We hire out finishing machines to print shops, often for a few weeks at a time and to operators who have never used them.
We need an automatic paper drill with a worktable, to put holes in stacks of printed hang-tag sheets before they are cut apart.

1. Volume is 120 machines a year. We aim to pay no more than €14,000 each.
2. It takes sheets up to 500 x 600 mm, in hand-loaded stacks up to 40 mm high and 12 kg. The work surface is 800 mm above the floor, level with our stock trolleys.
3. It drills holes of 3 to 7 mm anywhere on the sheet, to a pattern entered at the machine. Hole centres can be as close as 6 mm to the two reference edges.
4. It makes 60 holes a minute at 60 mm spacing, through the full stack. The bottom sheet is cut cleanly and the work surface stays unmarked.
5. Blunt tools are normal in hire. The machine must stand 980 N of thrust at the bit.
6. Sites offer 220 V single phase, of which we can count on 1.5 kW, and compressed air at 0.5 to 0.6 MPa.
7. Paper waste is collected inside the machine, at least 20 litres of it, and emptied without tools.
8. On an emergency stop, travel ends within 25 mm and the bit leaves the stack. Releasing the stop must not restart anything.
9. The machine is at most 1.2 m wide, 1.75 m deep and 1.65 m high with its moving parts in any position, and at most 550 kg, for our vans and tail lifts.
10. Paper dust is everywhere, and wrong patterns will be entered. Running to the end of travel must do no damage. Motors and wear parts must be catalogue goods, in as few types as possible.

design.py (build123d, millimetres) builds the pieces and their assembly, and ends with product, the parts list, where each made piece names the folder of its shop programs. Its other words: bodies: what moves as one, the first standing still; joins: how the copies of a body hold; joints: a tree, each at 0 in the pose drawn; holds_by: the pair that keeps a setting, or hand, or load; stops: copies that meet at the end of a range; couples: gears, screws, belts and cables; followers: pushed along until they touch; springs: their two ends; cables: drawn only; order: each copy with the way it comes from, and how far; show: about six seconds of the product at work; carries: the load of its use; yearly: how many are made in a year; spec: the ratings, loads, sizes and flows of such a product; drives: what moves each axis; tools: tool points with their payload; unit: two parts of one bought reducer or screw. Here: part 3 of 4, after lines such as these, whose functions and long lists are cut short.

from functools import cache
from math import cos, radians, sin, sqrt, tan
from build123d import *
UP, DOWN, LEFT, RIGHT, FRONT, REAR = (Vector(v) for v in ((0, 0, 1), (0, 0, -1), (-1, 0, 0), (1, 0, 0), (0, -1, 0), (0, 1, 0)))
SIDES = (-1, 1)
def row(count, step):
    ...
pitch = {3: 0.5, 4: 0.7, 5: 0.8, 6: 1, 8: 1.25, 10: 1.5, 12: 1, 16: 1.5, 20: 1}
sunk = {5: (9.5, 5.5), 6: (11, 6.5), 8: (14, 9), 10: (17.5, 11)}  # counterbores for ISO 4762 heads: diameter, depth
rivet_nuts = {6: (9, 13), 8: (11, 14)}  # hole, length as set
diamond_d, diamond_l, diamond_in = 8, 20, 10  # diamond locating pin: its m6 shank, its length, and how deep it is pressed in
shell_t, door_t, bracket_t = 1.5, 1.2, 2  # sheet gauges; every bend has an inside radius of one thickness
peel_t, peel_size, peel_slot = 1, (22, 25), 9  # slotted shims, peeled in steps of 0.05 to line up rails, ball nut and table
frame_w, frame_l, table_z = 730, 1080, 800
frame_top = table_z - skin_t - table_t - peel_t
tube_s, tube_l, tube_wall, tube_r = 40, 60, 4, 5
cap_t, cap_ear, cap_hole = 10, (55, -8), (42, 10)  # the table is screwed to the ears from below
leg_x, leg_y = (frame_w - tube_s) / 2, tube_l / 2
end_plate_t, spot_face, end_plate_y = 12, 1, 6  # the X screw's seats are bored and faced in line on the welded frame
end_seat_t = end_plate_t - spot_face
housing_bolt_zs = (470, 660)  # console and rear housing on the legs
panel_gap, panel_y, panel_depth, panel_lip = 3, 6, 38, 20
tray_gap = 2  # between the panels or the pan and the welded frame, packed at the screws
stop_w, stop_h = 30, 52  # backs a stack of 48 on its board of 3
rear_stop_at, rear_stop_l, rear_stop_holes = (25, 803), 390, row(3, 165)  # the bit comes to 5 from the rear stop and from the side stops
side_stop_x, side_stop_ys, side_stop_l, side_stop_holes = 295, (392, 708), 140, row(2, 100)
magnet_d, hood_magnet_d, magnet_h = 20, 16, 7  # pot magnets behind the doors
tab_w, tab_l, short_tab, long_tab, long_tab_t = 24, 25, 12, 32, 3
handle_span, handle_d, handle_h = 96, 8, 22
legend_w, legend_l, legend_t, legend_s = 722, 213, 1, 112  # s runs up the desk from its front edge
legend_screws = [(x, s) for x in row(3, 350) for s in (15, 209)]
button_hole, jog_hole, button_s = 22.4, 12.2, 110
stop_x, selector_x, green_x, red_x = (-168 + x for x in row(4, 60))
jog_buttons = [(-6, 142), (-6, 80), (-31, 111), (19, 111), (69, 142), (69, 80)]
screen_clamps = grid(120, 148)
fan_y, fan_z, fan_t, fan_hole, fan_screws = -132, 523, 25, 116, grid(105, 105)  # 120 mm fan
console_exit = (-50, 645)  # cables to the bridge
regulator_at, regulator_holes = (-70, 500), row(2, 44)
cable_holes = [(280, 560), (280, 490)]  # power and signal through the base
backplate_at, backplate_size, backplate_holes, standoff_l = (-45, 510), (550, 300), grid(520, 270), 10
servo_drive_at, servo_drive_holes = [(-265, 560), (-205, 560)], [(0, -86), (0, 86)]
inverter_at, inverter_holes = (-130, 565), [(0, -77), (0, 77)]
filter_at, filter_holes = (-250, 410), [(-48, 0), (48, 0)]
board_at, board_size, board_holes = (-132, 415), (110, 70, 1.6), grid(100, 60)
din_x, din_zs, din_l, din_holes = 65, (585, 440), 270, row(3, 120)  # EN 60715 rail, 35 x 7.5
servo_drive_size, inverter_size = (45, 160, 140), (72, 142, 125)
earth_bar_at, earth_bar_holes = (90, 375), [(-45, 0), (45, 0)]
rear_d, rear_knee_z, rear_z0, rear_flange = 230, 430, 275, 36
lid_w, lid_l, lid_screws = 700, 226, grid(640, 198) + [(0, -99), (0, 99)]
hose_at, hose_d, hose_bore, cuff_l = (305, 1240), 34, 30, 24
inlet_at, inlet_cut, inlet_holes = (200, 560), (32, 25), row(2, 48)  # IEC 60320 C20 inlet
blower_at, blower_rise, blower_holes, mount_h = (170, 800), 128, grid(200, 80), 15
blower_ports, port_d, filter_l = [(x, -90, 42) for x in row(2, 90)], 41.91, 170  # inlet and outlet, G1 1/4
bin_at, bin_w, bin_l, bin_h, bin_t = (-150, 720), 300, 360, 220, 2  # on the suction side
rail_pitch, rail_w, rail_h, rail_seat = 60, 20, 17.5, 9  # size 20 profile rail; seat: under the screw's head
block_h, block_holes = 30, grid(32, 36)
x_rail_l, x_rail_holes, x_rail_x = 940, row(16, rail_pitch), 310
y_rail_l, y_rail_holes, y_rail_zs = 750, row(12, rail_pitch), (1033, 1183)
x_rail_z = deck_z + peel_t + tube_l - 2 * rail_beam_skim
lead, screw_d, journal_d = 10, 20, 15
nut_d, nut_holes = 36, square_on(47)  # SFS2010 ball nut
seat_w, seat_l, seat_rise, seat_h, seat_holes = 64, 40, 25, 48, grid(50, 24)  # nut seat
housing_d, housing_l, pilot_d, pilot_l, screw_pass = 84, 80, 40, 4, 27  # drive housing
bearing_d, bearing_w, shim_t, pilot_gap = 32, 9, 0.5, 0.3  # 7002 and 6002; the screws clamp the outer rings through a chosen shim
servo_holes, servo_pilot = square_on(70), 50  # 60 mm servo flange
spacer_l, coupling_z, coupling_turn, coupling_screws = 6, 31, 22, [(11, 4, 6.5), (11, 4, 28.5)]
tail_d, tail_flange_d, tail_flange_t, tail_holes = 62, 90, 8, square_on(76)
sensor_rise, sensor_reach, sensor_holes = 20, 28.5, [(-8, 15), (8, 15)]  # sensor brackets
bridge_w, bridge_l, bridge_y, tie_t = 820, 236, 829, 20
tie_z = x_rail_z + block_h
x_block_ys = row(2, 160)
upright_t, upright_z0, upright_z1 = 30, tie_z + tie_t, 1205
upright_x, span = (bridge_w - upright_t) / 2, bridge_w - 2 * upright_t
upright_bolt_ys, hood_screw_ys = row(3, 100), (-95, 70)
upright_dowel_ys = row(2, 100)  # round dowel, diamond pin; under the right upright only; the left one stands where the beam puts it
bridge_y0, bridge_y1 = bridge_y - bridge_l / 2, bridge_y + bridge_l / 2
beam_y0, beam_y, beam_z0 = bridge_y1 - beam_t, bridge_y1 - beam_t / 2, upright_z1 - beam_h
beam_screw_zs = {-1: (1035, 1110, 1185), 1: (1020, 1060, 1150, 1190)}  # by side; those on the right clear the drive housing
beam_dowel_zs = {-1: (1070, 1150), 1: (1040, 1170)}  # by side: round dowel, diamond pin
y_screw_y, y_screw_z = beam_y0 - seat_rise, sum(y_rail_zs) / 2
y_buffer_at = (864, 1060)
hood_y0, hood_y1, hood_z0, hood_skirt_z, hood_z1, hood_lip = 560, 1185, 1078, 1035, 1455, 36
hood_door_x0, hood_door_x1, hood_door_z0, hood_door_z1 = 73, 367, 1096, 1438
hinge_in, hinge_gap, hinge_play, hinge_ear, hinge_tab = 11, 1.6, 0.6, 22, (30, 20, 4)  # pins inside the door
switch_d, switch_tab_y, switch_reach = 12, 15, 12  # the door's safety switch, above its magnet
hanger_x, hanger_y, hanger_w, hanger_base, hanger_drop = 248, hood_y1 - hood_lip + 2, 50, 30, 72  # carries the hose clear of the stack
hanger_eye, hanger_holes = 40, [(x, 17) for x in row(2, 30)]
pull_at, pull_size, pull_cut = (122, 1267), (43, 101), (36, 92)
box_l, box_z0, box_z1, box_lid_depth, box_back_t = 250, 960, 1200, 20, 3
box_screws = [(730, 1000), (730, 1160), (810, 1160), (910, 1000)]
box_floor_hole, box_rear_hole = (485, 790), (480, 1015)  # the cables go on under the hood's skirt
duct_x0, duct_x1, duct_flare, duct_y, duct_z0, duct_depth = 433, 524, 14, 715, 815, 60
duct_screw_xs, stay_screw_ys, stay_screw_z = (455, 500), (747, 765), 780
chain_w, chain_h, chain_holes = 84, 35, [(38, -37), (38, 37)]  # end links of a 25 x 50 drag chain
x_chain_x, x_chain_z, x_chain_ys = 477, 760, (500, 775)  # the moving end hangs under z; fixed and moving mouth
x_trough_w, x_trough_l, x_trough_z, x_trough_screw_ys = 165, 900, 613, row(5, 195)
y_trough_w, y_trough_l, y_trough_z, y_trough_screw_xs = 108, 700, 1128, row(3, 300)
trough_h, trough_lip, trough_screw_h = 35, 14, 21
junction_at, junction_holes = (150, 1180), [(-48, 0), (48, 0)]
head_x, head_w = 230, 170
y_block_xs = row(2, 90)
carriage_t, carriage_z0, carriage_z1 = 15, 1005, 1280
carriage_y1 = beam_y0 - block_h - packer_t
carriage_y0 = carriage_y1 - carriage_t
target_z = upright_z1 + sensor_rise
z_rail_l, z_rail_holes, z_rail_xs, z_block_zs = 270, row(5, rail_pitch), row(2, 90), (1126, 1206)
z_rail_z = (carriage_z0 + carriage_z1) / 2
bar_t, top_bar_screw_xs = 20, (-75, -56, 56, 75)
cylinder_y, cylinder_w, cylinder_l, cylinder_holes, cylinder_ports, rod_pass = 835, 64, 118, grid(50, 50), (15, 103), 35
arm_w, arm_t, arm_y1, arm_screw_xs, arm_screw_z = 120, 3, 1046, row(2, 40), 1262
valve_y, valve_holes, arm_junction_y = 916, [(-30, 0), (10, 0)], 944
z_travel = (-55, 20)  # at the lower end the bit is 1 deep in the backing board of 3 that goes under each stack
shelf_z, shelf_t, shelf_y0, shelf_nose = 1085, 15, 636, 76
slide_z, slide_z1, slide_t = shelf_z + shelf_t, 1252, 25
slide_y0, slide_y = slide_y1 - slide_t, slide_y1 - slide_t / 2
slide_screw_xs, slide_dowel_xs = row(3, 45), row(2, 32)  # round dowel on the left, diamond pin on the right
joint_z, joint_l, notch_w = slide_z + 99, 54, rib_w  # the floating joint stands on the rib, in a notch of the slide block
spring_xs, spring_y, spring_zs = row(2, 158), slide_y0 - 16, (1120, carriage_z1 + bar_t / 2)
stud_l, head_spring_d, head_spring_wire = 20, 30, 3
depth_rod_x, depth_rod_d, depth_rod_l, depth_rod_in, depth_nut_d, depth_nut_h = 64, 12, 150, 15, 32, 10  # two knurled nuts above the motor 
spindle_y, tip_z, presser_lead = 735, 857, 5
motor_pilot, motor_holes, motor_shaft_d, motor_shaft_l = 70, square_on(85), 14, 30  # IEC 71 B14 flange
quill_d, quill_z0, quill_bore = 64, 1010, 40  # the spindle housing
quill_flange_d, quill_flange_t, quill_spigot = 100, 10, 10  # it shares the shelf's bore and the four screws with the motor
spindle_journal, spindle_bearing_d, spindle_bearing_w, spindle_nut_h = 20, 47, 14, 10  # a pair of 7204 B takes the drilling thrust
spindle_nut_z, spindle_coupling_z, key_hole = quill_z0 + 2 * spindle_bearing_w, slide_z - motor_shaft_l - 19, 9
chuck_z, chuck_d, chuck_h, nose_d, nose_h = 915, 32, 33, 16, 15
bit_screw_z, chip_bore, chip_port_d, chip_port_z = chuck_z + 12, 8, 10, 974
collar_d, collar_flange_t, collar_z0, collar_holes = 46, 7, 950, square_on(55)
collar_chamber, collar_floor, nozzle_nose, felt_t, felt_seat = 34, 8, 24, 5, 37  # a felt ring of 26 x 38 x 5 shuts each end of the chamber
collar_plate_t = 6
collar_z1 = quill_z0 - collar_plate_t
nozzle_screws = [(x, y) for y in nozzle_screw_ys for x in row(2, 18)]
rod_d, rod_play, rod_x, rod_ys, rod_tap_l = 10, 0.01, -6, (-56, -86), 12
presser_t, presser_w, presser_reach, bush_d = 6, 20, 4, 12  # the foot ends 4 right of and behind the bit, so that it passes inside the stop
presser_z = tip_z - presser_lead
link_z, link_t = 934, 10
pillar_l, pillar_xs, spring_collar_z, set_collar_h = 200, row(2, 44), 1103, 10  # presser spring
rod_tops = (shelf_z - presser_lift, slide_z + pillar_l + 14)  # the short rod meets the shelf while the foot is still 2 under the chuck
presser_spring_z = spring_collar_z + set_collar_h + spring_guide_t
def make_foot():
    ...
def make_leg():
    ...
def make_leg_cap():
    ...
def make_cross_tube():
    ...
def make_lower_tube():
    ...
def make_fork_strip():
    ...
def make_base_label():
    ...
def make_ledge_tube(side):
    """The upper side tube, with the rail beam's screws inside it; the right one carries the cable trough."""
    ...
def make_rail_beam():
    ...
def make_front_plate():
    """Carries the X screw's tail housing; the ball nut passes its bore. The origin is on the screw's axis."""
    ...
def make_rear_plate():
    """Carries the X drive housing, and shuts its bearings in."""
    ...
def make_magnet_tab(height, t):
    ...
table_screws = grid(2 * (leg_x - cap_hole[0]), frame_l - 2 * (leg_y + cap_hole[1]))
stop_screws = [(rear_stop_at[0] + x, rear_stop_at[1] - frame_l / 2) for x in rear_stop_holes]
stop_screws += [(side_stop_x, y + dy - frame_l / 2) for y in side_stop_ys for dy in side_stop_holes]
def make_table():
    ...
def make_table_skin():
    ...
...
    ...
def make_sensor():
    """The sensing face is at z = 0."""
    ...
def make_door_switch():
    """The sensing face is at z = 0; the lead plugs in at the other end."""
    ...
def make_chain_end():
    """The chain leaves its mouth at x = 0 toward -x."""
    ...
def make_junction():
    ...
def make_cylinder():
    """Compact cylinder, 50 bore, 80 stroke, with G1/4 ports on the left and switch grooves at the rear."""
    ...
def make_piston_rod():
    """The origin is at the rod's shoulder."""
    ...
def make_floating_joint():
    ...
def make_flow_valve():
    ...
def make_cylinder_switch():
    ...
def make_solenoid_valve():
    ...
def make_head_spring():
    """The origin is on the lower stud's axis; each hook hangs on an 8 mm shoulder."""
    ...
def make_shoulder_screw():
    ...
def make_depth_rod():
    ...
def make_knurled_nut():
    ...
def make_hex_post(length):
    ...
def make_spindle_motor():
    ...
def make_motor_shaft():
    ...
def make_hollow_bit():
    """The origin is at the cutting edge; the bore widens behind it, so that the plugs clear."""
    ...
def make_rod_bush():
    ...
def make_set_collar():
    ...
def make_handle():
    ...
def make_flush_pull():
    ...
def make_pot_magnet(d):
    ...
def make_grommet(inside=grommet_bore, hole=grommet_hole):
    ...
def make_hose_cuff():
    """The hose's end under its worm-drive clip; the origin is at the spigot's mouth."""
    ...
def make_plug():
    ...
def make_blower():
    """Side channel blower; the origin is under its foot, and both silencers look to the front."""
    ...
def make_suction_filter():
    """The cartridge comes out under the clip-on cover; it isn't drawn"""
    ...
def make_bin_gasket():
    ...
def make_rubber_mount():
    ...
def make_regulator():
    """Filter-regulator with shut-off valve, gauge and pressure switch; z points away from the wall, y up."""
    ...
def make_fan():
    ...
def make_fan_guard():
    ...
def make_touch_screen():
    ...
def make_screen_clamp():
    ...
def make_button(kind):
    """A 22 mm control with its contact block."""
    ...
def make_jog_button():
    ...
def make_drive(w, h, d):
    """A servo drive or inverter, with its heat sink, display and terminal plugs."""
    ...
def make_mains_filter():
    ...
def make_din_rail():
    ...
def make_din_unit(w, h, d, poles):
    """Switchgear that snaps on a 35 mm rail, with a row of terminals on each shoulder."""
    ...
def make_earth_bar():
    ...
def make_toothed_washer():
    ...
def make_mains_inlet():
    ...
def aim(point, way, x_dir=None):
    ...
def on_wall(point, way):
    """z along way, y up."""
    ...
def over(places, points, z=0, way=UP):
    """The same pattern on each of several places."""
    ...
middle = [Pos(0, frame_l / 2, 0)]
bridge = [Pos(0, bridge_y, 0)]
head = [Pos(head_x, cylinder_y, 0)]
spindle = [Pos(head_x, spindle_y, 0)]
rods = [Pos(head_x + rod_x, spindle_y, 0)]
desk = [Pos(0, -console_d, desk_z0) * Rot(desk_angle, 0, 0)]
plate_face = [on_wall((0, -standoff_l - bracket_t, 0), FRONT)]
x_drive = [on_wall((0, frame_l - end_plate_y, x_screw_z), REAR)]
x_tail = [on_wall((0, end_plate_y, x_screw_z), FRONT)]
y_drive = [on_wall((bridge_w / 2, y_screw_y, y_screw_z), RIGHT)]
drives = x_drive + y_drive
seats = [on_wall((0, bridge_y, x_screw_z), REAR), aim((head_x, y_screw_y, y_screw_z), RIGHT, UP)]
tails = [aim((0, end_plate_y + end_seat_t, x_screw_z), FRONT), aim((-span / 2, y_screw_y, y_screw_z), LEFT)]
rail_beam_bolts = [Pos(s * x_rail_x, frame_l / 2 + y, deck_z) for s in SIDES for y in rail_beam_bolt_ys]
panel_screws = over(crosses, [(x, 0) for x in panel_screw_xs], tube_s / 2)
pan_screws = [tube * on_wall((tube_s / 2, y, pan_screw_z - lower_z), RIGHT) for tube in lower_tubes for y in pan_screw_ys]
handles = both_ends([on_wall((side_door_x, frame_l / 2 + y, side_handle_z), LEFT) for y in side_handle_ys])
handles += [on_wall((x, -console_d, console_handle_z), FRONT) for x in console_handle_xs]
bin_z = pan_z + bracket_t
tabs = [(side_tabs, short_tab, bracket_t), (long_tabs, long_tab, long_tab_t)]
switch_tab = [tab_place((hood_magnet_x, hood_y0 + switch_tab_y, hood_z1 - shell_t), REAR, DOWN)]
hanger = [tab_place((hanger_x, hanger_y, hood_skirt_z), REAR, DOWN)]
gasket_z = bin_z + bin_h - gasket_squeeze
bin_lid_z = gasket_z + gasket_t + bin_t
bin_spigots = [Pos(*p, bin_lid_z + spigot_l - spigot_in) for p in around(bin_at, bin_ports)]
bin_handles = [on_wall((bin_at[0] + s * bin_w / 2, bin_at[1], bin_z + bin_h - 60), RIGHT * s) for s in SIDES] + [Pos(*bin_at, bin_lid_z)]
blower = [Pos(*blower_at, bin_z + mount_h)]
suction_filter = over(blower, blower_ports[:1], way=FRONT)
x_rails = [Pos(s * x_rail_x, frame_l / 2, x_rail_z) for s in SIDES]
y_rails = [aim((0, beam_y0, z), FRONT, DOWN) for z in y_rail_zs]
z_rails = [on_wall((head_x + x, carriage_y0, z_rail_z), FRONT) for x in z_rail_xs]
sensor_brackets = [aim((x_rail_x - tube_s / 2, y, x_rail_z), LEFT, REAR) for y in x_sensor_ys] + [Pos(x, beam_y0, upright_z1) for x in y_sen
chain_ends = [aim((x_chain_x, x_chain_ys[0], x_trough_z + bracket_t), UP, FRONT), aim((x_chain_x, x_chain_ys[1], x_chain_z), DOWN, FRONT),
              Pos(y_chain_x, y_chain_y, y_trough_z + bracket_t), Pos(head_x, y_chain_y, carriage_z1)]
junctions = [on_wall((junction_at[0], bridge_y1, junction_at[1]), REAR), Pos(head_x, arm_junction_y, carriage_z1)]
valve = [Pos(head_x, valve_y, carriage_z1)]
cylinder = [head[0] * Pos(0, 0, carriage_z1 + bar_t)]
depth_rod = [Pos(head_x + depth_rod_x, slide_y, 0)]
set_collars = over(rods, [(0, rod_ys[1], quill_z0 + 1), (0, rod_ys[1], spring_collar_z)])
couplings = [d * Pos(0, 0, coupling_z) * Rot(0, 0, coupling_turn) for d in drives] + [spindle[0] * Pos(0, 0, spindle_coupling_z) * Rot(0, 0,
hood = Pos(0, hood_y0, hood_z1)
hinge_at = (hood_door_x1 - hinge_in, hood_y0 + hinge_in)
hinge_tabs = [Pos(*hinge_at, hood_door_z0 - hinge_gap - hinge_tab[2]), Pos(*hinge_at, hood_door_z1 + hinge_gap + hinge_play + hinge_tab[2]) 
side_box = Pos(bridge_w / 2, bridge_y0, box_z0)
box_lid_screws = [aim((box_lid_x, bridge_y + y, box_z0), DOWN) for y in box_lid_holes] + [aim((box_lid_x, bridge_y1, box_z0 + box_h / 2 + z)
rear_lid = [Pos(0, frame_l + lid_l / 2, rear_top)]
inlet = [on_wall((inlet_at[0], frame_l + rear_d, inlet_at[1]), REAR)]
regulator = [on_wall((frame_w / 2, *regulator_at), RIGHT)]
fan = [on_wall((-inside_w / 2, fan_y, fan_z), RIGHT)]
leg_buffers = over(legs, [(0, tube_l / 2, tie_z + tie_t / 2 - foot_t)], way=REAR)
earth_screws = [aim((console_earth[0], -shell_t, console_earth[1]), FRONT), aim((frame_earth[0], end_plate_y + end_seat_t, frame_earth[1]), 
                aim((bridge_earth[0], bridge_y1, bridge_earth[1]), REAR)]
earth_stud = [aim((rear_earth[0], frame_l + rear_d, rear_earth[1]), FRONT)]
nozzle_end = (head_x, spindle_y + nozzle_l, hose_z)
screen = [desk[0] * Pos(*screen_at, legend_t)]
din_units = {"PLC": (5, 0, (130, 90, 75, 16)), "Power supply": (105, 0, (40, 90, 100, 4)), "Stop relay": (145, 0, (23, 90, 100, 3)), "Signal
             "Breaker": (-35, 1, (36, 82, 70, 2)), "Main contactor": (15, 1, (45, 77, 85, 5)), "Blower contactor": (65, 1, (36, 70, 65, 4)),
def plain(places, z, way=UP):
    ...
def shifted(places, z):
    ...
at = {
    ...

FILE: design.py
    "Stop button": over(desk, [(stop_x, button_s)], legend_t),
    "Selector switch": over(desk, [(selector_x, button_s)], legend_t),
    "Green button": over(desk, [(green_x, button_s)], legend_t),
    "Red button": over(desk, [(red_x, button_s)], legend_t),
    "Ring nut": over(desk, [(x, button_s) for x in button_xs], -shell_t, DOWN),
    "Jog button": over(desk, jog_buttons, legend_t),
    "Touch screen": screen,
    "Screen clamp": [screen[0] * Pos(x, y, 0) * Rot(0, 0, 0 if y > 0 else 180) for x, y in screen_clamps],
    "Fan": fan,
    "Fan guard": [on_wall((-frame_w / 2, fan_y, fan_z), LEFT)],
    "Filter regulator": regulator,
    "Backplate": [plate_face[0] * Pos(*backplate_at)],
    "Servo drive": [plate_face[0] * Pos(*p) for p in servo_drive_at],
    "Inverter": [plate_face[0] * Pos(*inverter_at)],
    "Mains filter": [plate_face[0] * Pos(*filter_at)],
    "Relay board": [plate_face[0] * Pos(*board_at, standoff_l - bracket_t)],
    "DIN rail": [plate_face[0] * Pos(din_x, z) for z in din_zs],
    **{name: [plate_face[0] * Pos(x, din_zs[k], 7.5)] for name, (x, k, _) in din_units.items()},
    "Earth bar": [plate_face[0] * Pos(*earth_bar_at)],
    "Toothed washer": earth_screws + shifted(earth_stud, shell_t),
    "Rear wrapper": [Pos(0, frame_l, rear_top)],
    "Rear left wall": [on_wall((-frame_w / 2, frame_l, rear_top), RIGHT)],
    "Rear right wall": [on_wall((frame_w / 2, frame_l, rear_top), RIGHT)],
    "Rear lid": rear_lid,
    "Mains inlet": inlet,
    "Blower": blower,
    "Suction filter": suction_filter,
    "Rubber mount": over(blower, blower_holes, -mount_h),
    "Bin body": [aim((*bin_at, bin_z), UP, REAR)],
    "Bin end": [on_wall((bin_at[0] + s * bin_w / 2, bin_at[1], bin_z), LEFT * s) for s in SIDES],
    "Bin lid": [Pos(*bin_at, bin_lid_z) * Rot(0, 180, 0)],
    "Bin spigot": bin_spigots,
    "Bin gasket": [Pos(*bin_at, gasket_z)],
    "Panel grommet": [aim((x, panel_y, z), FRONT) for x, z in cable_holes] + [aim((x, frame_l - panel_y, z), REAR) for x, z in rear_panel_holes],
    "Console grommet": [aim((x, -shell_t, z), FRONT) for x, z in cable_holes] + [aim((frame_w / 2, *console_exit), RIGHT)],
    "Hose grommet": [Pos(*hose_at, table_z)],
    "Hanger grommet": over(hanger, [(0, 0, hanger_drop)], way=FRONT),
    "Bridge grommet": [aim((*box_floor_hole, box_z0), DOWN), aim((box_rear_hole[0], bridge_y1, box_rear_hole[1]), REAR)],
    "Hose cuff": [aim(nozzle_end, REAR, LEFT), suction_filter[0] * Pos(0, 0, filter_l)] + bin_spigots,
    "Rear plug": [aim((s * leg_x, frame_l + rear_d, z), REAR) for s in SIDES for z in housing_bolt_zs],
    "Hood plug": over(bridge, [(s * upright_x, y) for s in SIDES for y in hood_screw_ys], hood_z1),
    "X rail": x_rails,
    "X block": [Pos(s * x_rail_x, bridge_y + y, x_rail_z) * Rot(0, 0, 0 if y > 0 else 180) for s in SIDES for y in x_block_ys],
    "Y rail": y_rails,
    "Y block": [rail * Pos(0, head_x + x, 0) * Rot(0, 0, 0 if x > 0 else 180) for rail in y_rails for x in y_block_xs],
    "Z rail": z_rails,
    "Z block": [rail * Pos(0, z - z_rail_z, 0) * Rot(0, 0, 0 if z > z_rail_z else 180) for rail in z_rails for z in z_block_zs],
    "Drive housing": drives,
    "Tail housing": x_tail,
    "Thrust inner ring": [d * Pos(0, 0, k * bearing_w - pilot_l) for d in drives for k in (0, 1)],
    "Thrust outer ring": [d * Pos(0, 0, k * bearing_w - pilot_l) for d in drives for k in (0, 1)],
    "Tail inner ring": tails,
    "Tail outer ring": tails,
    "Bearing shim": shifted(drives, 2 * bearing_w - pilot_l + shim_t),
    "Bearing spacer": shifted(drives, 2 * bearing_w - pilot_l),
    "Bearing nut": shifted(drives, 2 * bearing_w - pilot_l + spacer_l),
    "Coupling": couplings,
    "Servo": shifted(drives, housing_l),
    "Servo shaft": shifted(drives, housing_l),
    "X ball screw": x_drive,
    "Y ball screw": y_drive,
    "X ball nut": shifted(seats[:1], -seat_l / 2),
    "Y ball nut": shifted(seats[1:], -seat_l / 2),
    "Nut seat": seats,
    "Seat shim": [bridge[0] * Pos(x, y, tie_z - peel_t) * Rot(0, 0, 90 if x > 0 else -90) for x, y in seat_holes],
    "Buffer": leg_buffers + [aim((s * span / 2, *y_buffer_at), LEFT * s) for s in SIDES],
    "Sensor bracket": sensor_brackets,
    "Limit sensor": over(sensor_brackets, [(0, -sensor_reach, sensor_rise)], way=FRONT),
    "X trough": [Pos((frame_w + x_trough_w) / 2, frame_l / 2, x_trough_z)],
    "Y trough": [aim((0, bridge_y1 + y_trough_w / 2, y_trough_z), UP, REAR)],
    "X chain end": chain_ends[:2],
    "Y chain end": chain_ends[2:],
    "Junction box": junctions,
    "Tie": shifted(bridge, tie_z),
    "Left upright": [Pos(-upright_x, bridge_y, upright_z0)],
    "Right upright": [Pos(upright_x, bridge_y, upright_z0)],
    "Beam": [Pos(0, beam_y0, beam_z0)],
    "Diamond pin": [aim((upright_x, bridge_y + upright_dowel_ys[1], upright_z0 - diamond_in), UP, RIGHT)]
                   + [aim((s * (span / 2 - diamond_in), beam_y, beam_dowel_zs[s][1]), RIGHT * s, REAR) for s in SIDES]
                   + [aim((head_x + slide_dowel_xs[1], slide_y, slide_z - diamond_in), UP, REAR)],
    "Hood wrapper": [hood],
    "Hood left wall": [hood * on_wall((-bridge_w / 2, 0, 0), RIGHT)],
    "Hood right wall": [hood * on_wall((bridge_w / 2, 0, 0), RIGHT)],
    "Hinge tab": hinge_tabs,
    "Switch tab": switch_tab,
    "Door switch": over(switch_tab, [(0, -switch_reach, long_tab)], way=FRONT),
    "Hose hanger": hanger,
    "Hood door": [on_wall((hood_door_x, hood_y0, hood_door_z), REAR)],
    "Flush pull": [on_wall((pull_at[0], hood_y0, pull_at[1]), FRONT)],
    "Box front": [side_box],
    "Box rear": [side_box],
    "Box back": [side_box],
    "Box lid": [on_wall((box_lid_face, bridge_y - box_lid_play / 2, box_z0 + (box_h + box_lid_play) / 2), LEFT)],
    "Cable duct": [on_wall((duct_x0, duct_y, box_z0), REAR)],
    "Chain bracket": [Pos(x_chain_x, duct_y + bracket_t, x_chain_z)],
    "Packer": [on_wall((head_x, beam_y0 - block_h, z), FRONT) for z in y_rail_zs],
    "Carriage plate": [Pos(head_x, carriage_y0, carriage_z0)],
    "Top bar": shifted(head, carriage_z1),
    "Air cylinder": cylinder,
    "Flow valve": [cylinder[0] * aim((-cylinder_w / 2, 0, z), LEFT, REAR) for z in cylinder_ports],
    "Cylinder switch": [cylinder[0] * Pos(x, cylinder_w / 2 - 1.5, z) * Rot(0, 0, -90) for x, z in zip(row(2, 16), (90, 20))],
    "Chain arm": [Pos(head_x, carriage_y1, carriage_z1) * Rot(0, 180, 0)],
    "Solenoid valve": valve,
    "Head spring": [Pos(head_x + x, spring_y, spring_zs[0]) for x in spring_xs],
    "Spring stud": [aim((head_x + x, slide_y0 - stud_l, z), FRONT) for z in spring_zs for x in spring_xs],
    "Slide block": shifted(head, slide_z),
    "Floating joint": shifted(head, joint_z),
    "Piston rod": shifted(head, joint_z + joint_l + 8),
    "Depth rod": shifted(depth_rod, slide_z1 - depth_rod_in),
    "Depth nut": [depth_rod[0] * Pos(0, 0, carriage_z1 + bar_t - z_travel[0] + k * depth_nut_h) for k in (0, 1)],
    "Motor shelf": shifted(spindle, shelf_z),
    "Spindle motor": shifted(spindle, slide_z),
    "Motor shaft": shifted(spindle, slide_z),
    "Spindle housing": shifted(spindle, quill_z0),
    "Spindle inner ring": [spindle[0] * Pos(0, 0, quill_z0 + k * spindle_bearing_w) for k in (0, 1)],
    "Spindle outer ring": [spindle[0] * Pos(0, 0, quill_z0 + k * spindle_bearing_w) for k in (0, 1)],
    "Spindle shim": shifted(spindle, spindle_nut_z + shim_t),
    "Spindle nut": shifted(spindle, spindle_nut_z),
    "Collar plate": shifted(spindle, collar_z1),
    "Chip collar": shifted(spindle, collar_z0),
    "Felt ring": shifted(spindle, collar_z0) + shifted(spindle, collar_z1 - felt_t),
    "Chuck sleeve": shifted(spindle, chuck_z),
    "Hollow bit": shifted(spindle, tip_z),
    "Nozzle": shifted(spindle, chip_port_z),
    "Rod bush": over(rods, [(0, y, quill_z0) for y in rod_ys] + [(0, rod_ys[1], slide_z)]),
    "Spring pillar": over(rods, [(x, rod_ys[1]) for x in pillar_xs], slide_z),
    "Spring seat": over(rods, [(0, rod_ys[1])], slide_z + pillar_l),
    "Spring guide": shifted(set_collars[1:], set_collar_h) + over(rods, [(0, rod_ys[1])], slide_z + pillar_l, DOWN),
    "Presser spring": over(rods, [(0, rod_ys[1])], presser_spring_z),
    "Presser foot": shifted(spindle, presser_z),
    "Short presser rod": over(rods, [(0, rod_ys[0])], presser_z + presser_t),
    "Long presser rod": over(rods, [(0, rod_ys[1])], presser_z + presser_t),
    "Rod link": shifted(rods, link_z),
    "Set collar": set_collars,
}

duct_nuts = [Pos(x, duct_y + 20, box_z0 + shell_t) for x in duct_screw_xs]
chain_nuts = over(chain_ends[:3], chain_holes, -bracket_t, DOWN) + over(chain_ends[3:], chain_holes, -arm_t, DOWN)
# The screws of the drives, guides, head and spindle, and the buffers' studs, go in with medium thread locker; the bit's set screw has a nylon patch.
hardware = {
    "Magnet nut": ("ISO4032 M4", [p for places, height, t in tabs for p in over(places, [(0, t, height)], way=REAR)]),
    "Rail beam washer": ("ISO7089 M6", plain(rail_beam_bolts, -tube_wall, DOWN)),
    "Rail beam screw": ("ISO4762 M6x16", plain(rail_beam_bolts, -tube_wall - 1.6, DOWN)),
    "Table screw": ("ISO4762 M8x25", over(middle, table_screws, frame_top - cap_t, DOWN)),
    "Stop screw": ("ISO4762 M6x60", over(middle, stop_screws, table_z + stop_h - sunk[6][1])),
    "Panel screw": ("ISO7380 M4x10", shifted(panel_screws, tray_gap + shell_t)),
    "Pan screw": ("ISO7380 M4x10", shifted(pan_screws, tray_gap + bracket_t)),
    "Handle screw": ("ISO7380 M4x8", over(handles, [(x, 0) for x in row(2, handle_span)], -door_t, DOWN) + over(bin_handles, [(x, 0) for x in row(2, handle_span)], -bin_t, DOWN)),
    "Console bolt": ("ISO7380 M8x16", [aim((s * leg_x, -shell_t, z), FRONT) for s in SIDES for z in housing_bolt_zs]),
    "Rear bolt": ("ISO7380 M8x16", [aim((s * leg_x, frame_l + shell_t, z), REAR) for s in SIDES for z in housing_bolt_zs]),
    "Legend nut": ("CLINCH M4", over(desk, legend_screws, -shell_t, DOWN)),
    "Legend screw": ("ISO7380 M4x8", over(desk, legend_screws, legend_t)),
    "Jog nut": ("ISO4035 M12x0.75", over(desk, jog_buttons, -shell_t, DOWN)),
    "Screen screw": ("ISO4762 M4x20", over(screen, screen_clamps, -legend_t - shell_t - 20, DOWN)),
    "Fan screw": ("ISO7045 M4x35", over(fan, fan_screws, -shell_t - 1.6, DOWN)),
    "Fan nut": ("ISO10511 M4", over(fan, fan_screws, fan_t)),
    "Regulator nut": ("CLINCH M5", over(regulator, [(x, 0) for x in regulator_holes], -shell_t, DOWN)),
    "Regulator screw": ("ISO7380 M5x8", over(regulator, [(x, 0) for x in regulator_holes], 2)),
    "Earth nut": ("CLINCH M5", plain(earth_screws[:1], -shell_t, DOWN)),
    "Earth screw": ("ISO7380 M5x6", shifted(earth_screws, 0.6)),

    "Earth stud": ("STUD M5x10", earth_stud),
    "Earth stud nut": ("ISO4032 M5", shifted(earth_stud, shell_t + 0.6)),
    "Backplate standoff": ("STANDOFF M5x10", over(plate_face, around(backplate_at, backplate_holes), -standoff_l - bracket_t)),
    "Backplate screw": ("ISO7380 M5x8", over(plate_face, around(backplate_at, backplate_holes))),
    "Backplate nut": ("CLINCH M4", over(plate_face, drive_screws + din_screws, -bracket_t, DOWN)),
    "Drive screw": ("ISO7380 M4x8", over(plate_face, drive_screws, 3)),
    "DIN screw": ("ISO7380 M4x6", over(plate_face, din_screws, 1)),
    "Board standoff": ("STANDOFF M3x10", over(plate_face, around(board_at, board_holes), -bracket_t)),
    "Board screw": ("ISO7380 M3x6", over(at["Relay board"], board_holes, board_size[2])),
    "Lid nut": ("CLINCH M4", over(rear_lid, lid_screws, -shell_t, DOWN)),
    "Lid screw": ("ISO7380 M4x8", over(rear_lid, lid_screws, shell_t)),
    "Inlet nut": ("CLINCH M4", over(inlet, [(x, 0) for x in inlet_holes], -shell_t, DOWN)),
    "Inlet screw": ("ISO7380 M4x8", over(inlet, [(x, 0) for x in inlet_holes], 3)),
    "Mount nut": ("ISO10511 M6", over(blower, blower_holes, -mount_h - bracket_t, DOWN)),
    "Blower nut": ("ISO10511 M6", over(blower, blower_holes, 4)),
    "X rail screw": ("ISO4762 M5x16", over(x_rails, [(0, y) for y in x_rail_holes], rail_seat)),
    "Y rail screw": ("ISO4762 M5x20", over(y_rails, [(0, y) for y in y_rail_holes], rail_seat)),
    "Z rail screw": ("ISO4762 M5x20", over(z_rails, [(0, y) for y in z_rail_holes], rail_seat)),
    "X block screw": ("ISO4762 M5x25", over(bridge, tie_block_screws, upright_z0)),
    "Y block screw": ("ISO4762 M5x35", [aim((head_x + x, carriage_y0 + sunk[5][1], z), FRONT) for x, z in carriage_block_screws]),
    "Z block screw": ("ISO4762 M5x25", [aim((head_x + x, slide_y0 + sunk[5][1], z), FRONT) for x, z in slide_block_screws]),
    "X seat screw": ("ISO4762 M6x30", over(bridge, seat_holes, upright_z0)),
    "Y seat screw": ("ISO4762 M6x20", [aim((head_x + b, carriage_y0 + sunk[6][1], y_screw_z + a), FRONT) for a, b in seat_holes]),
    "Ball nut screw": ("ISO4762 M6x20", over(seats, nut_holes, -seat_l / 2 - 10, DOWN)),
    "X housing screw": ("ISO4762 M6x25", over(x_drive, servo_holes, -end_seat_t, DOWN)),
    "Y housing screw": ("ISO4762 M6x35", over(y_drive, servo_holes, sunk[6][1] - upright_t, DOWN)),
    "Tail screw": ("ISO4762 M5x20", over(x_tail, tail_holes, tail_flange_t)),
    "Servo screw": ("ISO4762 M5x16", over(drives, servo_holes, housing_l + 7)),
    "Coupling screw": ("ISO4762 M3x10", over(couplings, coupling_screws, way=REAR)),
    "Sensor screw": ("ISO7380 M4x8", over(sensor_brackets, sensor_holes, bracket_t)),
    "Sensor nut": ("ISO4035 M8x1", [b * aim((0, y, sensor_rise), way) for b in sensor_brackets for y, way in ((0, FRONT), (bracket_t, REAR))]),
    "X trough screw": ("ISO7380 M4x8", [aim((frame_w / 2 + bracket_t, frame_l / 2 + y, x_trough_z + trough_screw_h), RIGHT) for y in x_trough_screw_ys]),
    "Y trough screw": ("ISO7380 M4x8", [aim((x, bridge_y1 + bracket_t, y_trough_z + trough_screw_h), REAR) for x in y_trough_screw_xs]),
    "Chain nut": ("CLINCH M4", chain_nuts),
    "Arm nut": ("CLINCH M4", over(valve, valve_holes, -arm_t, DOWN) + over(junctions[1:], junction_holes, -arm_t, DOWN)),
    "Chain screw": ("ISO4762 M4x10", over(chain_ends, chain_holes, 4)),
    "Junction screw": ("ISO7380 M4x10", over(junctions, junction_holes, 4)),
    "Upright bolt": ("ISO4762 M10x30", over(bridge, [(s * upright_x, y) for s in SIDES for y in upright_bolt_ys], tie_z + sunk[10][1], DOWN)),
    "Upright dowel": ("ISO2338 8x28", over(bridge, [(upright_x, upright_dowel_ys[0])], tie_z + 4)),
    "Beam screw": ("ISO4762 M8x35", [aim((s * (bridge_w / 2 - sunk[8][1]), beam_y, z), RIGHT * s) for s in SIDES for z in beam_screw_zs[s]]),
    "Beam dowel": ("ISO2338 8x20", [aim((s * (span / 2 - 10), beam_y, beam_dowel_zs[s][0]), RIGHT * s) for s in SIDES]),
    "Hood screw": ("ISO4762 M6x12", over(bridge, [(s * upright_x, y) for s in SIDES for y in hood_screw_ys], upright_z1 + shell_t)),
    "Hinge washer": ("NYLON M6", [Pos(*hinge_at, z) for z in (hood_door_z0 - hinge_gap, hood_door_z1)]),
    "Hinge pin": ("ISO2338 6x10", hinge_tabs),
    "Switch nut": ("ISO4035 M12x1", [switch_tab[0] * aim((0, y, long_tab), way) for y, way in ((0, FRONT), (long_tab_t, REAR))]),
    "Hanger nut": ("CLINCH M4", over(hanger, hanger_holes, -shell_t, DOWN)),
    "Hanger screw": ("ISO7380 M4x8", over(hanger, hanger_holes, shell_t)),
    "Box screw": ("ISO7380 M6x12", [aim((bridge_w / 2 + box_back_t, y, z), RIGHT) for y, z in box_screws]),
    "Box lid nut": ("CLINCH M4", plain(box_lid_screws, -shell_t, DOWN)),
    "Box lid screw": ("ISO7380 M4x8", shifted(box_lid_screws, door_t)),
    "Duct nut": ("CLINCH M5", duct_nuts),
    "Duct screw": ("ISO7380 M5x8", plain(duct_nuts, -shell_t - bracket_t, DOWN)),
    "Stay screw": ("ISO7380 M5x10", [aim((bridge_w / 2 + bracket_t, y, stay_screw_z), RIGHT) for y in stay_screw_ys]),
    "Target nut": ("ISO4035 M8", [aim((head_x, carriage_y1, target_z), REAR)]),
    "Sensor target": ("ISO4017 M8x25", [aim((head_x, beam_y0 - block_h - 5.3, target_z), REAR)]),
    "Arm screw": ("ISO7380 M5x12", [aim((head_x + x, carriage_y1 + arm_t, arm_screw_z), REAR) for x in arm_screw_xs]),
    "Valve screw": ("ISO4762 M4x35", over(valve, valve_holes, 30)),
    "Top bar screw": ("ISO4762 M6x30", over(cylinder, [(x, carriage_y1 - carriage_t / 2 - cylinder_y) for x in top_bar_screw_xs])),
    "Cylinder screw": ("ISO4762 M6x130", over(cylinder, cylinder_holes, cylinder_l)),
    "Rod nut": ("ISO4035 M16x1.5", shifted(head, joint_z + joint_l)),
    "Shelf screw": ("ISO4762 M8x35", [aim((head_x + x, slide_y, shelf_z), DOWN) for x in slide_screw_xs]),
    "Shelf dowel": ("ISO2338 8x24", [Pos(head_x + slide_dowel_xs[0], slide_y, shelf_z + 1)]),
    "Depth rod nut": ("ISO4035 M12x1", shifted(depth_rod, slide_z1)),
    "Motor screw": ("ISO4762 M6x35", over(spindle, motor_holes, shelf_z - quill_flange_t, DOWN)),
    "Collar screw": ("ISO4762 M4x20", over(spindle, collar_holes, collar_z1 - collar_flange_t, DOWN)),
    "Nozzle screw": ("ISO7380 M4x12", over(spindle, nozzle_screws, quill_z0)),
    "Nozzle insert": ("INSERT M4x8", over(spindle, nozzle_screws, collar_z1)),
    "Bit set screw": ("ISO4026 M5x8", over(spindle, [(-13, 0, bit_screw_z)], way=LEFT)),
    "Pillar screw": ("ISO4762 M6x16", over(rods, [(x, rod_ys[1]) for x in pillar_xs], slide_z + pillar_l + collar_plate_t)),
    "Foot screw": ("ISO10642 M4x16", over(rods, [(0, y) for y in rod_ys], presser_z, DOWN)),
    "Link set screw": ("ISO4026 M4x5", over(rods, [(rod_d - rod_play / 2, y, link_z + link_t / 2) for y in rod_ys], way=RIGHT)),
    "Collar set screw": ("ISO4026 M5x5", over(set_collars, [(0, rod_play / 2 - 10, set_collar_h / 2)], way=FRONT)),
}
at.update({name: places for name, (_, places) in hardware.items()})


def copies(name, piece=None):
    """The copies of a piece in their places; a fastener needs only its name."""
    piece = piece or make_standard(hardware[name][0])
    return [place * piece for place in at[name]]


if __name__ == "__main__":
    assembly = Compound(children=[
        *copies("Foot", make_foot()),  # Foot
        *copies("Leg", make_leg()),  # Leg
        *copies("Leg cap", make_leg_cap()),  # Leg cap
        *copies("Housing rivet nut", make_tube(8, *rivet_nuts[8])),  # Housing rivet nut
        *copies("Buffer rivet nut", make_tube(6, *rivet_nuts[6])),  # Buffer rivet nut
        *copies("Cross tube", make_cross_tube()),  # Cross tube
        *copies("Lower tube", make_lower_tube()),  # Lower tube
        *copies("Fork strip", make_fork_strip()),  # Fork strip
        *copies("Fork label", make_base_label()),  # Fork label
        *copies("Warning label", make_base_label()),  # Warning label
        *copies("Left ledge tube", make_ledge_tube(-1)),  # Left ledge tube
        *copies("Right ledge tube", make_ledge_tube(1)),  # Right ledge tube
        *copies("Rail beam", make_rail_beam()),  # Rail beam
        *copies("Rail shim", make_slotted_shim(peel_t)),  # Rail shim
        *copies("Front plate", make_front_plate()),  # Front plate
        *copies("Rear plate", make_rear_plate()),  # Rear plate
        *copies("Short magnet tab", make_magnet_tab(short_tab, bracket_t)),  # Short magnet tab
        *copies("Long magnet tab", make_magnet_tab(long_tab, long_tab_t)),  # Long magnet tab
        *copies("Pot magnet", make_pot_magnet(magnet_d)),  # Pot magnet
        *copies("Hood magnet", make_pot_magnet(hood_magnet_d)),  # Hood magnet
        *copies("Table shim", make_slotted_shim(peel_t)),  # Table shim
        *copies("Table", make_table()),  # Table
        *copies("Table skin", make_table_skin()),  # Table skin
        *copies("Rear stop", make_stop(rear_stop_l, rear_stop_holes)),  # Rear stop
        *copies("Side stop", make_stop(side_stop_l, side_stop_holes)),  # Side stop
        *copies("Front panel", make_front_panel()),  # Front panel
        *copies("Rear panel", make_rear_panel()),  # Rear panel
        *copies("Floor pan", make_floor_pan()),  # Floor pan
        *copies("Tray shim", make_slotted_shim(tray_gap)),  # Tray shim
        *copies("Side door", make_side_door()),  # Side door
        *copies("Console door", make_console_door()),  # Console door
        *copies("Handle", make_handle()),  # Handle
        *copies("Console wrapper", make_console_wrapper()),  # Console wrapper
        *copies("Console left wall", make_console_left()),  # Console left wall
        *copies("Console right wall", make_console_right()),  # Console right wall
        *copies("Console back", make_console_back()),  # Console back
        *copies("Legend plate", make_legend_plate()),  # Legend plate
        *copies("Stop button", make_button("stop")),  # Stop button
        *copies("Selector switch", make_button("selector")),  # Selector switch
        *copies("Green button", make_button("push")),  # Green button
        *copies("Red button", make_button("push")),  # Red button
        *copies("Ring nut", make_ring(22, 28, 5)),  # Ring nut
        *copies("Jog button", make_jog_button()),  # Jog button
        *copies("Touch screen", make_touch_screen()),  # Touch screen
        *copies("Screen clamp", make_screen_clamp()),  # Screen clamp
        *copies("Fan", make_fan()),  # Fan
        *copies("Fan guard", make_fan_guard()),  # Fan guard
        *copies("Filter regulator", make_regulator()),  # Filter regulator
        *copies("Backplate", make_backplate()),  # Backplate
        *copies("Servo drive", make_drive(*servo_drive_size)),  # Servo drive
        *copies("Inverter", make_drive(*inverter_size)),  # Inverter
        *copies("Mains filter", make_mains_filter()),  # Mains filter
        *copies("Relay board", make_relay_board()),  # Relay board
        *copies("DIN rail", make_din_rail()),  # DIN rail
        *copies("PLC", make_din_unit(*din_units["PLC"][2])),  # PLC
        *copies("Power supply", make_din_unit(*din_units["Power supply"][2])),  # Power supply
        *copies("Stop relay", make_din_unit(*din_units["Stop relay"][2])),  # Stop relay
        *copies("Signal terminals", make_din_unit(*din_units["Signal terminals"][2])),  # Signal terminals
        *copies("Breaker", make_din_unit(*din_units["Breaker"][2])),  # Breaker
        *copies("Main contactor", make_din_unit(*din_units["Main contactor"][2])),  # Main contactor
        *copies("Blower contactor", make_din_unit(*din_units["Blower contactor"][2])),  # Blower contactor
        *copies("Terminal row", make_din_unit(*din_units["Terminal row"][2])),  # Terminal row
        *copies("Earth bar", make_earth_bar()),  # Earth bar
        *copies("Toothed washer", make_toothed_washer()),  # Toothed washer
        *copies("Rear wrapper", make_rear_wrapper()),  # Rear wrapper
        *copies("Rear left wall", make_rear_wall(-1)),  # Rear left wall
        *copies("Rear right wall", make_rear_wall(1)),  # Rear right wall
        *copies("Rear lid", make_rear_lid()),  # Rear lid
        *copies("Mains inlet", make_mains_inlet()),  # Mains inlet
        *copies("Blower", make_blower()),  # Blower
        *copies("Suction filter", make_suction_filter()),  # Suction filter
        *copies("Rubber mount", make_rubber_mount()),  # Rubber mount
        *copies("Bin body", make_bin_body()),  # Bin body
        *copies("Bin end", make_bin_end()),  # Bin end
        *copies("Bin lid", make_bin_lid()),  # Bin lid
        *copies("Bin spigot", make_bin_spigot()),  # Bin spigot
        *copies("Bin gasket", make_bin_gasket()),  # Bin gasket
        *copies("Panel grommet", make_grommet()),  # Panel grommet
        *copies("Console grommet", make_grommet()),  # Console grommet
        *copies("Hose grommet", make_grommet(hose_d)),  # Hose grommet
        *copies("Hanger grommet", make_grommet(hose_d, hanger_eye)),  # Hanger grommet
        *copies("Bridge grommet", make_grommet()),  # Bridge grommet
        *copies("Hose cuff", make_hose_cuff()),  # Hose cuff
        *copies("Rear plug", make_plug()),  # Rear plug
        *copies("Hood plug", make_plug()),  # Hood plug
        *copies("X rail", make_rail(x_rail_l, len(x_rail_holes))),  # X rail
        *copies("X block", make_guide_block()),  # X block
        *copies("Y rail", make_rail(y_rail_l, len(y_rail_holes))),  # Y rail
        *copies("Y block", make_guide_block()),  # Y block
        *copies("Z rail", make_rail(z_rail_l, len(z_rail_holes))),  # Z rail
        *copies("Z block", make_guide_block()),  # Z block
        *copies("Drive housing", make_drive_housing()),  # Drive housing
        *copies("Tail housing", make_tail_housing()),  # Tail housing
        *copies("Thrust inner ring", make_ring(journal_d, 20.4, bearing_w)),  # Thrust inner ring
        *copies("Thrust outer ring", make_ring(21, bearing_d, bearing_w)),  # Thrust outer ring
        *copies("Tail inner ring", make_ring(journal_d, 20.4, bearing_w)),  # Tail inner ring
        *copies("Tail outer ring", make_ring(21, bearing_d, bearing_w)),  # Tail outer ring
        *copies("Bearing shim", make_tube(22, bearing_d, shim_t)),  # Bearing shim
        *copies("Bearing spacer", make_bearing_spacer()),  # Bearing spacer
        *copies("Bearing nut", make_ring(journal_d, 25, 8)),  # Bearing nut
        *copies("Coupling", make_coupling()),  # Coupling
        *copies("Servo", make_servo()),  # Servo
        *copies("Servo shaft", make_servo_shaft()),  # Servo shaft
        *copies("X ball screw", make_ball_screw(frame_l - 2 * end_plate_y - end_seat_t - pilot_l)),  # X ball screw
        *copies("Y ball screw", make_ball_screw(span + upright_t - pilot_l)),  # Y ball screw
        *copies("X ball nut", make_ball_nut()),  # X ball nut
        *copies("Y ball nut", make_ball_nut()),  # Y ball nut
        *copies("Nut seat", make_nut_seat()),  # Nut seat
        *copies("Seat shim", make_slotted_shim(peel_t)),  # Seat shim
        *copies("Buffer", make_buffer()),  # Buffer
        *copies("Sensor bracket", make_sensor_bracket()),  # Sensor bracket
        *copies("Limit sensor", make_sensor()),  # Limit sensor
        *copies("X trough", make_x_trough()),  # X trough
        *copies("Y trough", make_y_trough()),  # Y trough
        *copies("X chain end", make_chain_end()),  # X chain end
        *copies("Y chain end", make_chain_end()),  # Y chain end
        *copies("Junction box", make_junction()),  # Junction box
        *copies("Tie", make_tie()),  # Tie
        *copies("Left upright", make_upright(-1)),  # Left upright
        *copies("Right upright", make_upright(1)),  # Right upright
        *copies("Beam", make_beam()),  # Beam
        *copies("Diamond pin", make_diamond_pin()),  # Diamond pin
        *copies("Hood wrapper", make_hood_wrapper()),  # Hood wrapper
        *copies("Hood left wall", make_hood_wall(-1)),  # Hood left wall
        *copies("Hood right wall", make_hood_wall(1)),  # Hood right wall
        *copies("Hinge tab", make_hinge_tab()),  # Hinge tab
        *copies("Switch tab", make_switch_tab()),  # Switch tab
        *copies("Door switch", make_door_switch()),  # Door switch
        *copies("Hose hanger", make_hose_hanger()),  # Hose hanger
        *copies("Hood door", make_hood_door()),  # Hood door
        *copies("Flush pull", make_flush_pull()),  # Flush pull
        *copies("Box front", make_box_front()),  # Box front
        *copies("Box rear", make_box_rear()),  # Box rear
        *copies("Box back", make_box_back()),  # Box back
        *copies("Box lid", make_box_lid()),  # Box lid
        *copies("Cable duct", make_cable_duct()),  # Cable duct
        *copies("Chain bracket", make_chain_bracket()),  # Chain bracket
        *copies("Packer", make_packer()),  # Packer
        *copies("Carriage plate", make_carriage_plate()),  # Carriage plate
        *copies("Top bar", make_top_bar()),  # Top bar
        *copies("Air cylinder", make_cylinder()),  # Air cylinder
        *copies("Flow valve", make_flow_valve()),  # Flow valve
        *copies("Cylinder switch", make_cylinder_switch()),  # Cylinder switch
        *copies("Chain arm", make_chain_arm()),  # Chain arm
        *copies("Solenoid valve", make_solenoid_valve()),  # Solenoid valve
        *copies("Head spring", make_head_spring()),  # Head spring
        *copies("Spring stud", make_shoulder_screw()),  # Spring stud
        *copies("Slide block", make_slide_block()),  # Slide block
        *copies("Floating joint", make_floating_joint()),  # Floating joint
        *copies("Piston rod", make_piston_rod()),  # Piston rod
        *copies("Depth rod", make_depth_rod()),  # Depth rod
        *copies("Depth nut", make_knurled_nut()),  # Depth nut
        *copies("Motor shelf", make_motor_shelf()),  # Motor shelf
        *copies("Spindle motor", make_spindle_motor()),  # Spindle motor
        *copies("Motor shaft", make_motor_shaft()),  # Motor shaft
        *copies("Spindle housing", make_spindle_housing()),  # Spindle housing
        *copies("Spindle inner ring", make_ring(spindle_journal, 32.5, spindle_bearing_w)),  # Spindle inner ring
        *copies("Spindle outer ring", make_ring(34.2, spindle_bearing_d, spindle_bearing_w)),  # Spindle outer ring
        *copies("Spindle shim", make_tube(37, spindle_bearing_d, shim_t)),  # Spindle shim
        *copies("Spindle nut", make_ring(spindle_journal, 32, spindle_nut_h)),  # Spindle nut
        *copies("Collar plate", make_collar_plate()),  # Collar plate
        *copies("Chip collar", make_chip_collar()),  # Chip collar
        *copies("Felt ring", make_felt_ring()),  # Felt ring
        *copies("Chuck sleeve", make_chuck_sleeve()),  # Chuck sleeve
        *copies("Hollow bit", make_hollow_bit()),  # Hollow bit
        *copies("Nozzle", make_nozzle()),  # Nozzle
        *copies("Rod bush", make_rod_bush()),  # Rod bush
        *copies("Spring pillar", make_hex_post(pillar_l)),  # Spring pillar
        *copies("Spring seat", make_spring_seat()),  # Spring seat
        *copies("Spring guide", make_spring_guide()),  # Spring guide
        *copies("Presser spring", make_presser_spring()),  # Presser spring
        *copies("Presser foot", make_presser_foot()),  # Presser foot
        *copies("Short presser rod", make_presser_rod(rod_tops[0])),  # Short presser rod
        *copies("Long presser rod", make_presser_rod(rod_tops[1])),  # Long presser rod
        *copies("Rod link", make_rod_link()),  # Rod link
        *copies("Set collar", make_set_collar()),  # Set collar
        *copies("Magnet nut"),  # Magnet nut
        *copies("Rail beam washer"),  # Rail beam washer
        *copies("Rail beam screw"),  # Rail beam screw
        *copies("Table screw"),  # Table screw
        *copies("Stop screw"),  # Stop screw
        *copies("Panel screw"),  # Panel screw
        *copies("Pan screw"),  # Pan screw
        *copies("Handle screw"),  # Handle screw
        *copies("Console bolt"),  # Console bolt
        *copies("Rear bolt"),  # Rear bolt
        *copies("Legend nut"),  # Legend nut
        *copies("Legend screw"),  # Legend screw
        *copies("Jog nut"),  # Jog nut
        *copies("Screen screw"),  # Screen screw
        *copies("Fan screw"),  # Fan screw
        *copies("Fan nut"),  # Fan nut
        *copies("Regulator nut"),  # Regulator nut
        *copies("Regulator screw"),  # Regulator screw
        *copies("Earth nut"),  # Earth nut
        *copies("Earth screw"),  # Earth screw
        *copies("Earth stud"),  # Earth stud
        *copies("Earth stud nut"),  # Earth stud nut
        *copies("Backplate standoff"),  # Backplate standoff
        *copies("Backplate screw"),  # Backplate screw
        *copies("Backplate nut"),  # Backplate nut
        *copies("Drive screw"),  # Drive screw
        *copies("DIN screw"),  # DIN screw
        *copies("Board standoff"),  # Board standoff
        *copies("Board screw"),  # Board screw
        *copies("Lid nut"),  # Lid nut
        *copies("Lid screw"),  # Lid screw
        *copies("Inlet nut"),  # Inlet nut
        *copies("Inlet screw"),  # Inlet screw
        *copies("Mount nut"),  # Mount nut
        *copies("Blower nut"),  # Blower nut
        *copies("X rail screw"),  # X rail screw
        *copies("Y rail screw"),  # Y rail screw
        *copies("Z rail screw"),  # Z rail screw
        *copies("X block screw"),  # X block screw
        *copies("Y block screw"),  # Y block screw
        *copies("Z block screw"),  # Z block screw
        *copies("X seat screw"),  # X seat screw
        *copies("Y seat screw"),  # Y seat screw
        *copies("Ball nut screw"),  # Ball nut screw
        *copies("X housing screw"),  # X housing screw
        *copies("Y housing screw"),  # Y housing screw
        *copies("Tail screw"),  # Tail screw
        *copies("Servo screw"),  # Servo screw
        *copies("Coupling screw"),  # Coupling screw
        *copies("Sensor screw"),  # Sensor screw
        *copies("Sensor nut"),  # Sensor nut
        *copies("X trough screw"),  # X trough screw
        *copies("Y trough screw"),  # Y trough screw
        *copies("Chain nut"),  # Chain nut
        *copies("Arm nut"),  # Arm nut
        *copies("Chain screw"),  # Chain screw
        *copies("Junction screw"),  # Junction screw
        *copies("Upright bolt"),  # Upright bolt
        *copies("Upright dowel"),  # Upright dowel
        *copies("Beam screw"),  # Beam screw
        *copies("Beam dowel"),  # Beam dowel
        *copies("Hood screw"),  # Hood screw
        *copies("Hinge washer"),  # Hinge washer
        *copies("Hinge pin"),  # Hinge pin
        *copies("Switch nut"),  # Switch nut
        *copies("Hanger nut"),  # Hanger nut
        *copies("Hanger screw"),  # Hanger screw
        *copies("Box screw"),  # Box screw
        *copies("Box lid nut"),  # Box lid nut
        *copies("Box lid screw"),  # Box lid screw
        *copies("Duct nut"),  # Duct nut
        *copies("Duct screw"),  # Duct screw
        *copies("Stay screw"),  # Stay screw
        *copies("Target nut"),  # Target nut
        *copies("Sensor target"),  # Sensor target
        *copies("Arm screw"),  # Arm screw
        *copies("Valve screw"),  # Valve screw
        *copies("Top bar screw"),  # Top bar screw
        *copies("Cylinder screw"),  # Cylinder screw
        *copies("Rod nut"),  # Rod nut
        *copies("Shelf screw"),  # Shelf screw
        *copies("Shelf dowel"),  # Shelf dowel
        *copies("Depth rod nut"),  # Depth rod nut
        *copies("Motor screw"),  # Motor screw
        *copies("Collar screw"),  # Collar screw
        *copies("Nozzle screw"),  # Nozzle screw
        *copies("Nozzle insert"),  # Nozzle insert
        *copies("Bit set screw"),  # Bit set screw
        *copies("Pillar screw"),  # Pillar screw
        *copies("Foot screw"),  # Foot screw
        *copies("Link set screw"),  # Link set screw
        *copies("Collar set screw"),  # Collar set screw
    ])


# ---- The product's lists
def each(*names):
    """Copy names: all copies of a piece, or one that is named with its number."""
    return [copy for name in names for copy in ([f"{name}-{k + 1}" for k in range(len(at[name]))] if name in at else [name])]


def some(name, first, last):
    return [f"{name}-{k}" for k in range(first, last + 1)]


def place_of(copy):
    name, number = copy.rsplit("-", 1)
    return at[name][int(number) - 1]


def axis_of(copy):
    return tuple(round(v, 4) + 0 for v in Plane(place_of(copy)).z_dir)


def put(way, travel, *names):
    """One step each, all from the same side."""
    return [{"put": each(name), "from": tuple(way), "travel": travel} for name in names]


def insert(*names, travel=None, via=None):
    """Each copy comes in along its own axis; a negative travel brings it from behind, via leads on from there into the open."""
    steps = []
    for name in names:
        ways = {}
        for copy in each(name):
            ways.setdefault(axis_of(copy), []).append(copy)
        reach = travel or max(float(v) for v in hardware[copy.rsplit("-", 1)[0]][0].split()[1].lstrip("M").split("x")) + 8
        for way, alike in ways.items():
            move = Vector(way) * reach
            steps.append({"put": alike, "path": [tuple(move), tuple(via)]} if via else {"put": alike, "from": tuple(move.normalized()), "travel": abs(reach)})
    return steps


def unit(way, travel, *names):
    """The parts of a bought unit, in one step."""
    return [{"put": each(*names), "from": tuple(way), "travel": travel}]


def group(name, *steps):
    return [{"group": name, "steps": [s for part in steps for s in part]}]


def pairs(first, second, how):
    a, b = each(*first.split(", ")), each(*second.split(", "))
    return [[a[k * len(a) // max(len(a), len(b))], b[k * len(b) // max(len(a), len(b))], how] for k in range(max(len(a), len(b)))]


def made(material, finish, *names):
    return {name: {"folder": name.lower().replace(" ", "_"), "material": material, "finish": finish} for name in names}


def bought(what, finish, grams, *threads, **more):
    return {"bought": what, "finish": finish, "grams": grams, **({"threads": [t for part in threads for t in part]} if threads else {}), **more}


def threads(male, d, points, way, depth, fine=None):
    return [{"male": male, "d": d, "pitch": fine or pitch[d], "from": tuple(Vector(p)), "to": tuple(Vector(p) + way * depth)} for p in points]


cream, blue, black, bright = "#e2e0cd paint", "#6482bd paint", "blackened steel", "stainless steel"
rubber = {"material": "rubber NBR"}
guide_block_threads = threads(False, 5, [(x, y, block_h) for x, y in block_holes], DOWN, 6)
ball_screw_thread = threads(True, journal_d, [(0, 0, 18)], UP, 12, 1)
button_thread = threads(True, 22, [(0, 0)], DOWN, 20, 1)
x_guide, y_guide, z_guide = (f"HGR20 profile rail {l} with two HGH20CA blocks and wipers" for l in (x_rail_l, y_rail_l, z_rail_l))
x_screw, y_screw = "ball screw SFS2010 x 1111 with nut and wipers, ends machined", "ball screw SFS2010 x 844 with nut and wipers, ends machined"
servo_name, motor_name = "AC servo motor 220 V 400 W 1.27 N m 3000 rpm, 17 bit encoder", "induction motor IEC 71 B14 3 x 220 V 370 W 2800 rpm, sealed bearings, drive end fixed"
cylinder_name, thrust_name = "compact air cylinder 50 x 80 with magnet, 0.6 MPa", "angular contact bearing 7002 2RS, matched pair"
spindle_bearing_name = "angular contact bearing 7204 B 2RS, matched pair, 13 kN"

pieces = {
    **made("mild steel S235", cream, "Foot", "Leg", "Leg cap", "Cross tube", "Lower tube", "Fork strip", "Left ledge tube", "Right ledge tube", "Rail beam", "Front plate", "Rear plate", "Table",
           "Tie", "Left upright", "Right upright", "Beam", "Hinge tab", "Bin spigot"),
    **made("aluminium 6061-T6", cream, "Carriage plate"),
    **made("steel DC01", cream, "Short magnet tab", "Long magnet tab", "Front panel", "Rear panel", "Floor pan", "Console wrapper", "Console left wall", "Console right wall", "Console back",
           "Rear wrapper", "Rear left wall", "Rear right wall", "Hood wrapper", "Hood left wall", "Hood right wall", "Box front", "Box rear", "Box back", "X trough", "Y trough",
           "Bin body", "Bin end", "Bin lid", "Switch tab"),
    **made("steel DC01", "black paint", "Hose hanger"),
    **made("steel DC01", blue, "Side door", "Console door", "Hood door", "Box lid"),
    **made("steel DC01", "#9c928b paint", "Cable duct", "Chain bracket"),
    **made("steel DC01", "zinc steel", "Sensor bracket", "Chain arm"),
    **made("galvanised steel DX51D", "zinc steel", "Backplate"),
    **made("stainless steel 304", bright, "Table skin", "Rear lid", "Presser foot"),
    **made("aluminium 5052-H32", "#c6d6ea paint", "Legend plate"),
    **made("aluminium 6061-T6", "aluminium", "Rear stop", "Side stop", "Drive housing", "Tail housing", "Packer", "Slide block", "Motor shelf", "Chip collar"),
    **made("steel C45", black, "Nut seat", "Spindle housing", "Bearing spacer"),
    **made("mild steel S235", black, "Top bar", "Collar plate", "Spring seat"),
    **made("mild steel S235", "zinc steel", "Rod link"),
    **made("alloy steel 42CrMo4", black, "Chuck sleeve"),
    **made("acetal (POM)", "white plastic", "Spring guide"),
    **made("spring steel", "steel", "Presser spring"),
    **made("PA12", "#3c3a3a plastic", "Nozzle"),
    **made("FR4", "green", "Relay board"),
    **{name: {"bought": size} for name, (size, _) in hardware.items()},
    "X rail": bought(x_guide, "steel", 2080),
    "X block": bought(x_guide, "steel", 300, guide_block_threads),
    "Y rail": bought(y_guide, black, 1660),
    "Y block": bought(y_guide, "steel", 300, guide_block_threads),
    "Z rail": bought(z_guide, black, 600),
    "Z block": bought(z_guide, "steel", 300, guide_block_threads),
    "X ball screw": bought(x_screw, "steel", 2500, ball_screw_thread),
    "X ball nut": bought(x_screw, "steel", 370),
    "Y ball screw": bought(y_screw, "steel", 1900, ball_screw_thread),
    "Y ball nut": bought(y_screw, "steel", 370),
    "Thrust inner ring": bought(thrust_name, "steel", 10),
    "Thrust outer ring": bought(thrust_name, "steel", 20),
    "Tail inner ring": {"bought": "BEARING 6002"},
    "Tail outer ring": {"bought": "BEARING 6002"},
    "Spindle inner ring": bought(spindle_bearing_name, "steel", 45),
    "Spindle outer ring": bought(spindle_bearing_name, "steel", 65),
    "Spindle shim": bought("shim ring DIN 988 37 x 47 x 0.5", "steel", 2.6),
    "Spindle nut": bought("precision lock nut M20x1", black, 38, threads(False, spindle_journal, [(0, 0)], UP, spindle_nut_h)),
    **{name: bought("slotted laminated shim 22 x 25 x 1, peels in steps of 0.05", bright, 3) for name in ("Rail shim", "Seat shim", "Table shim")},
    "Tray shim": bought("slotted steel shim 22 x 25 x 2, chosen to fit", "zinc steel", 6),
    "Diamond pin": bought("diamond locating pin 8 x 20, hardened and ground, shank m6, head 7.97 with lands of 1.6", "steel", 6.1),
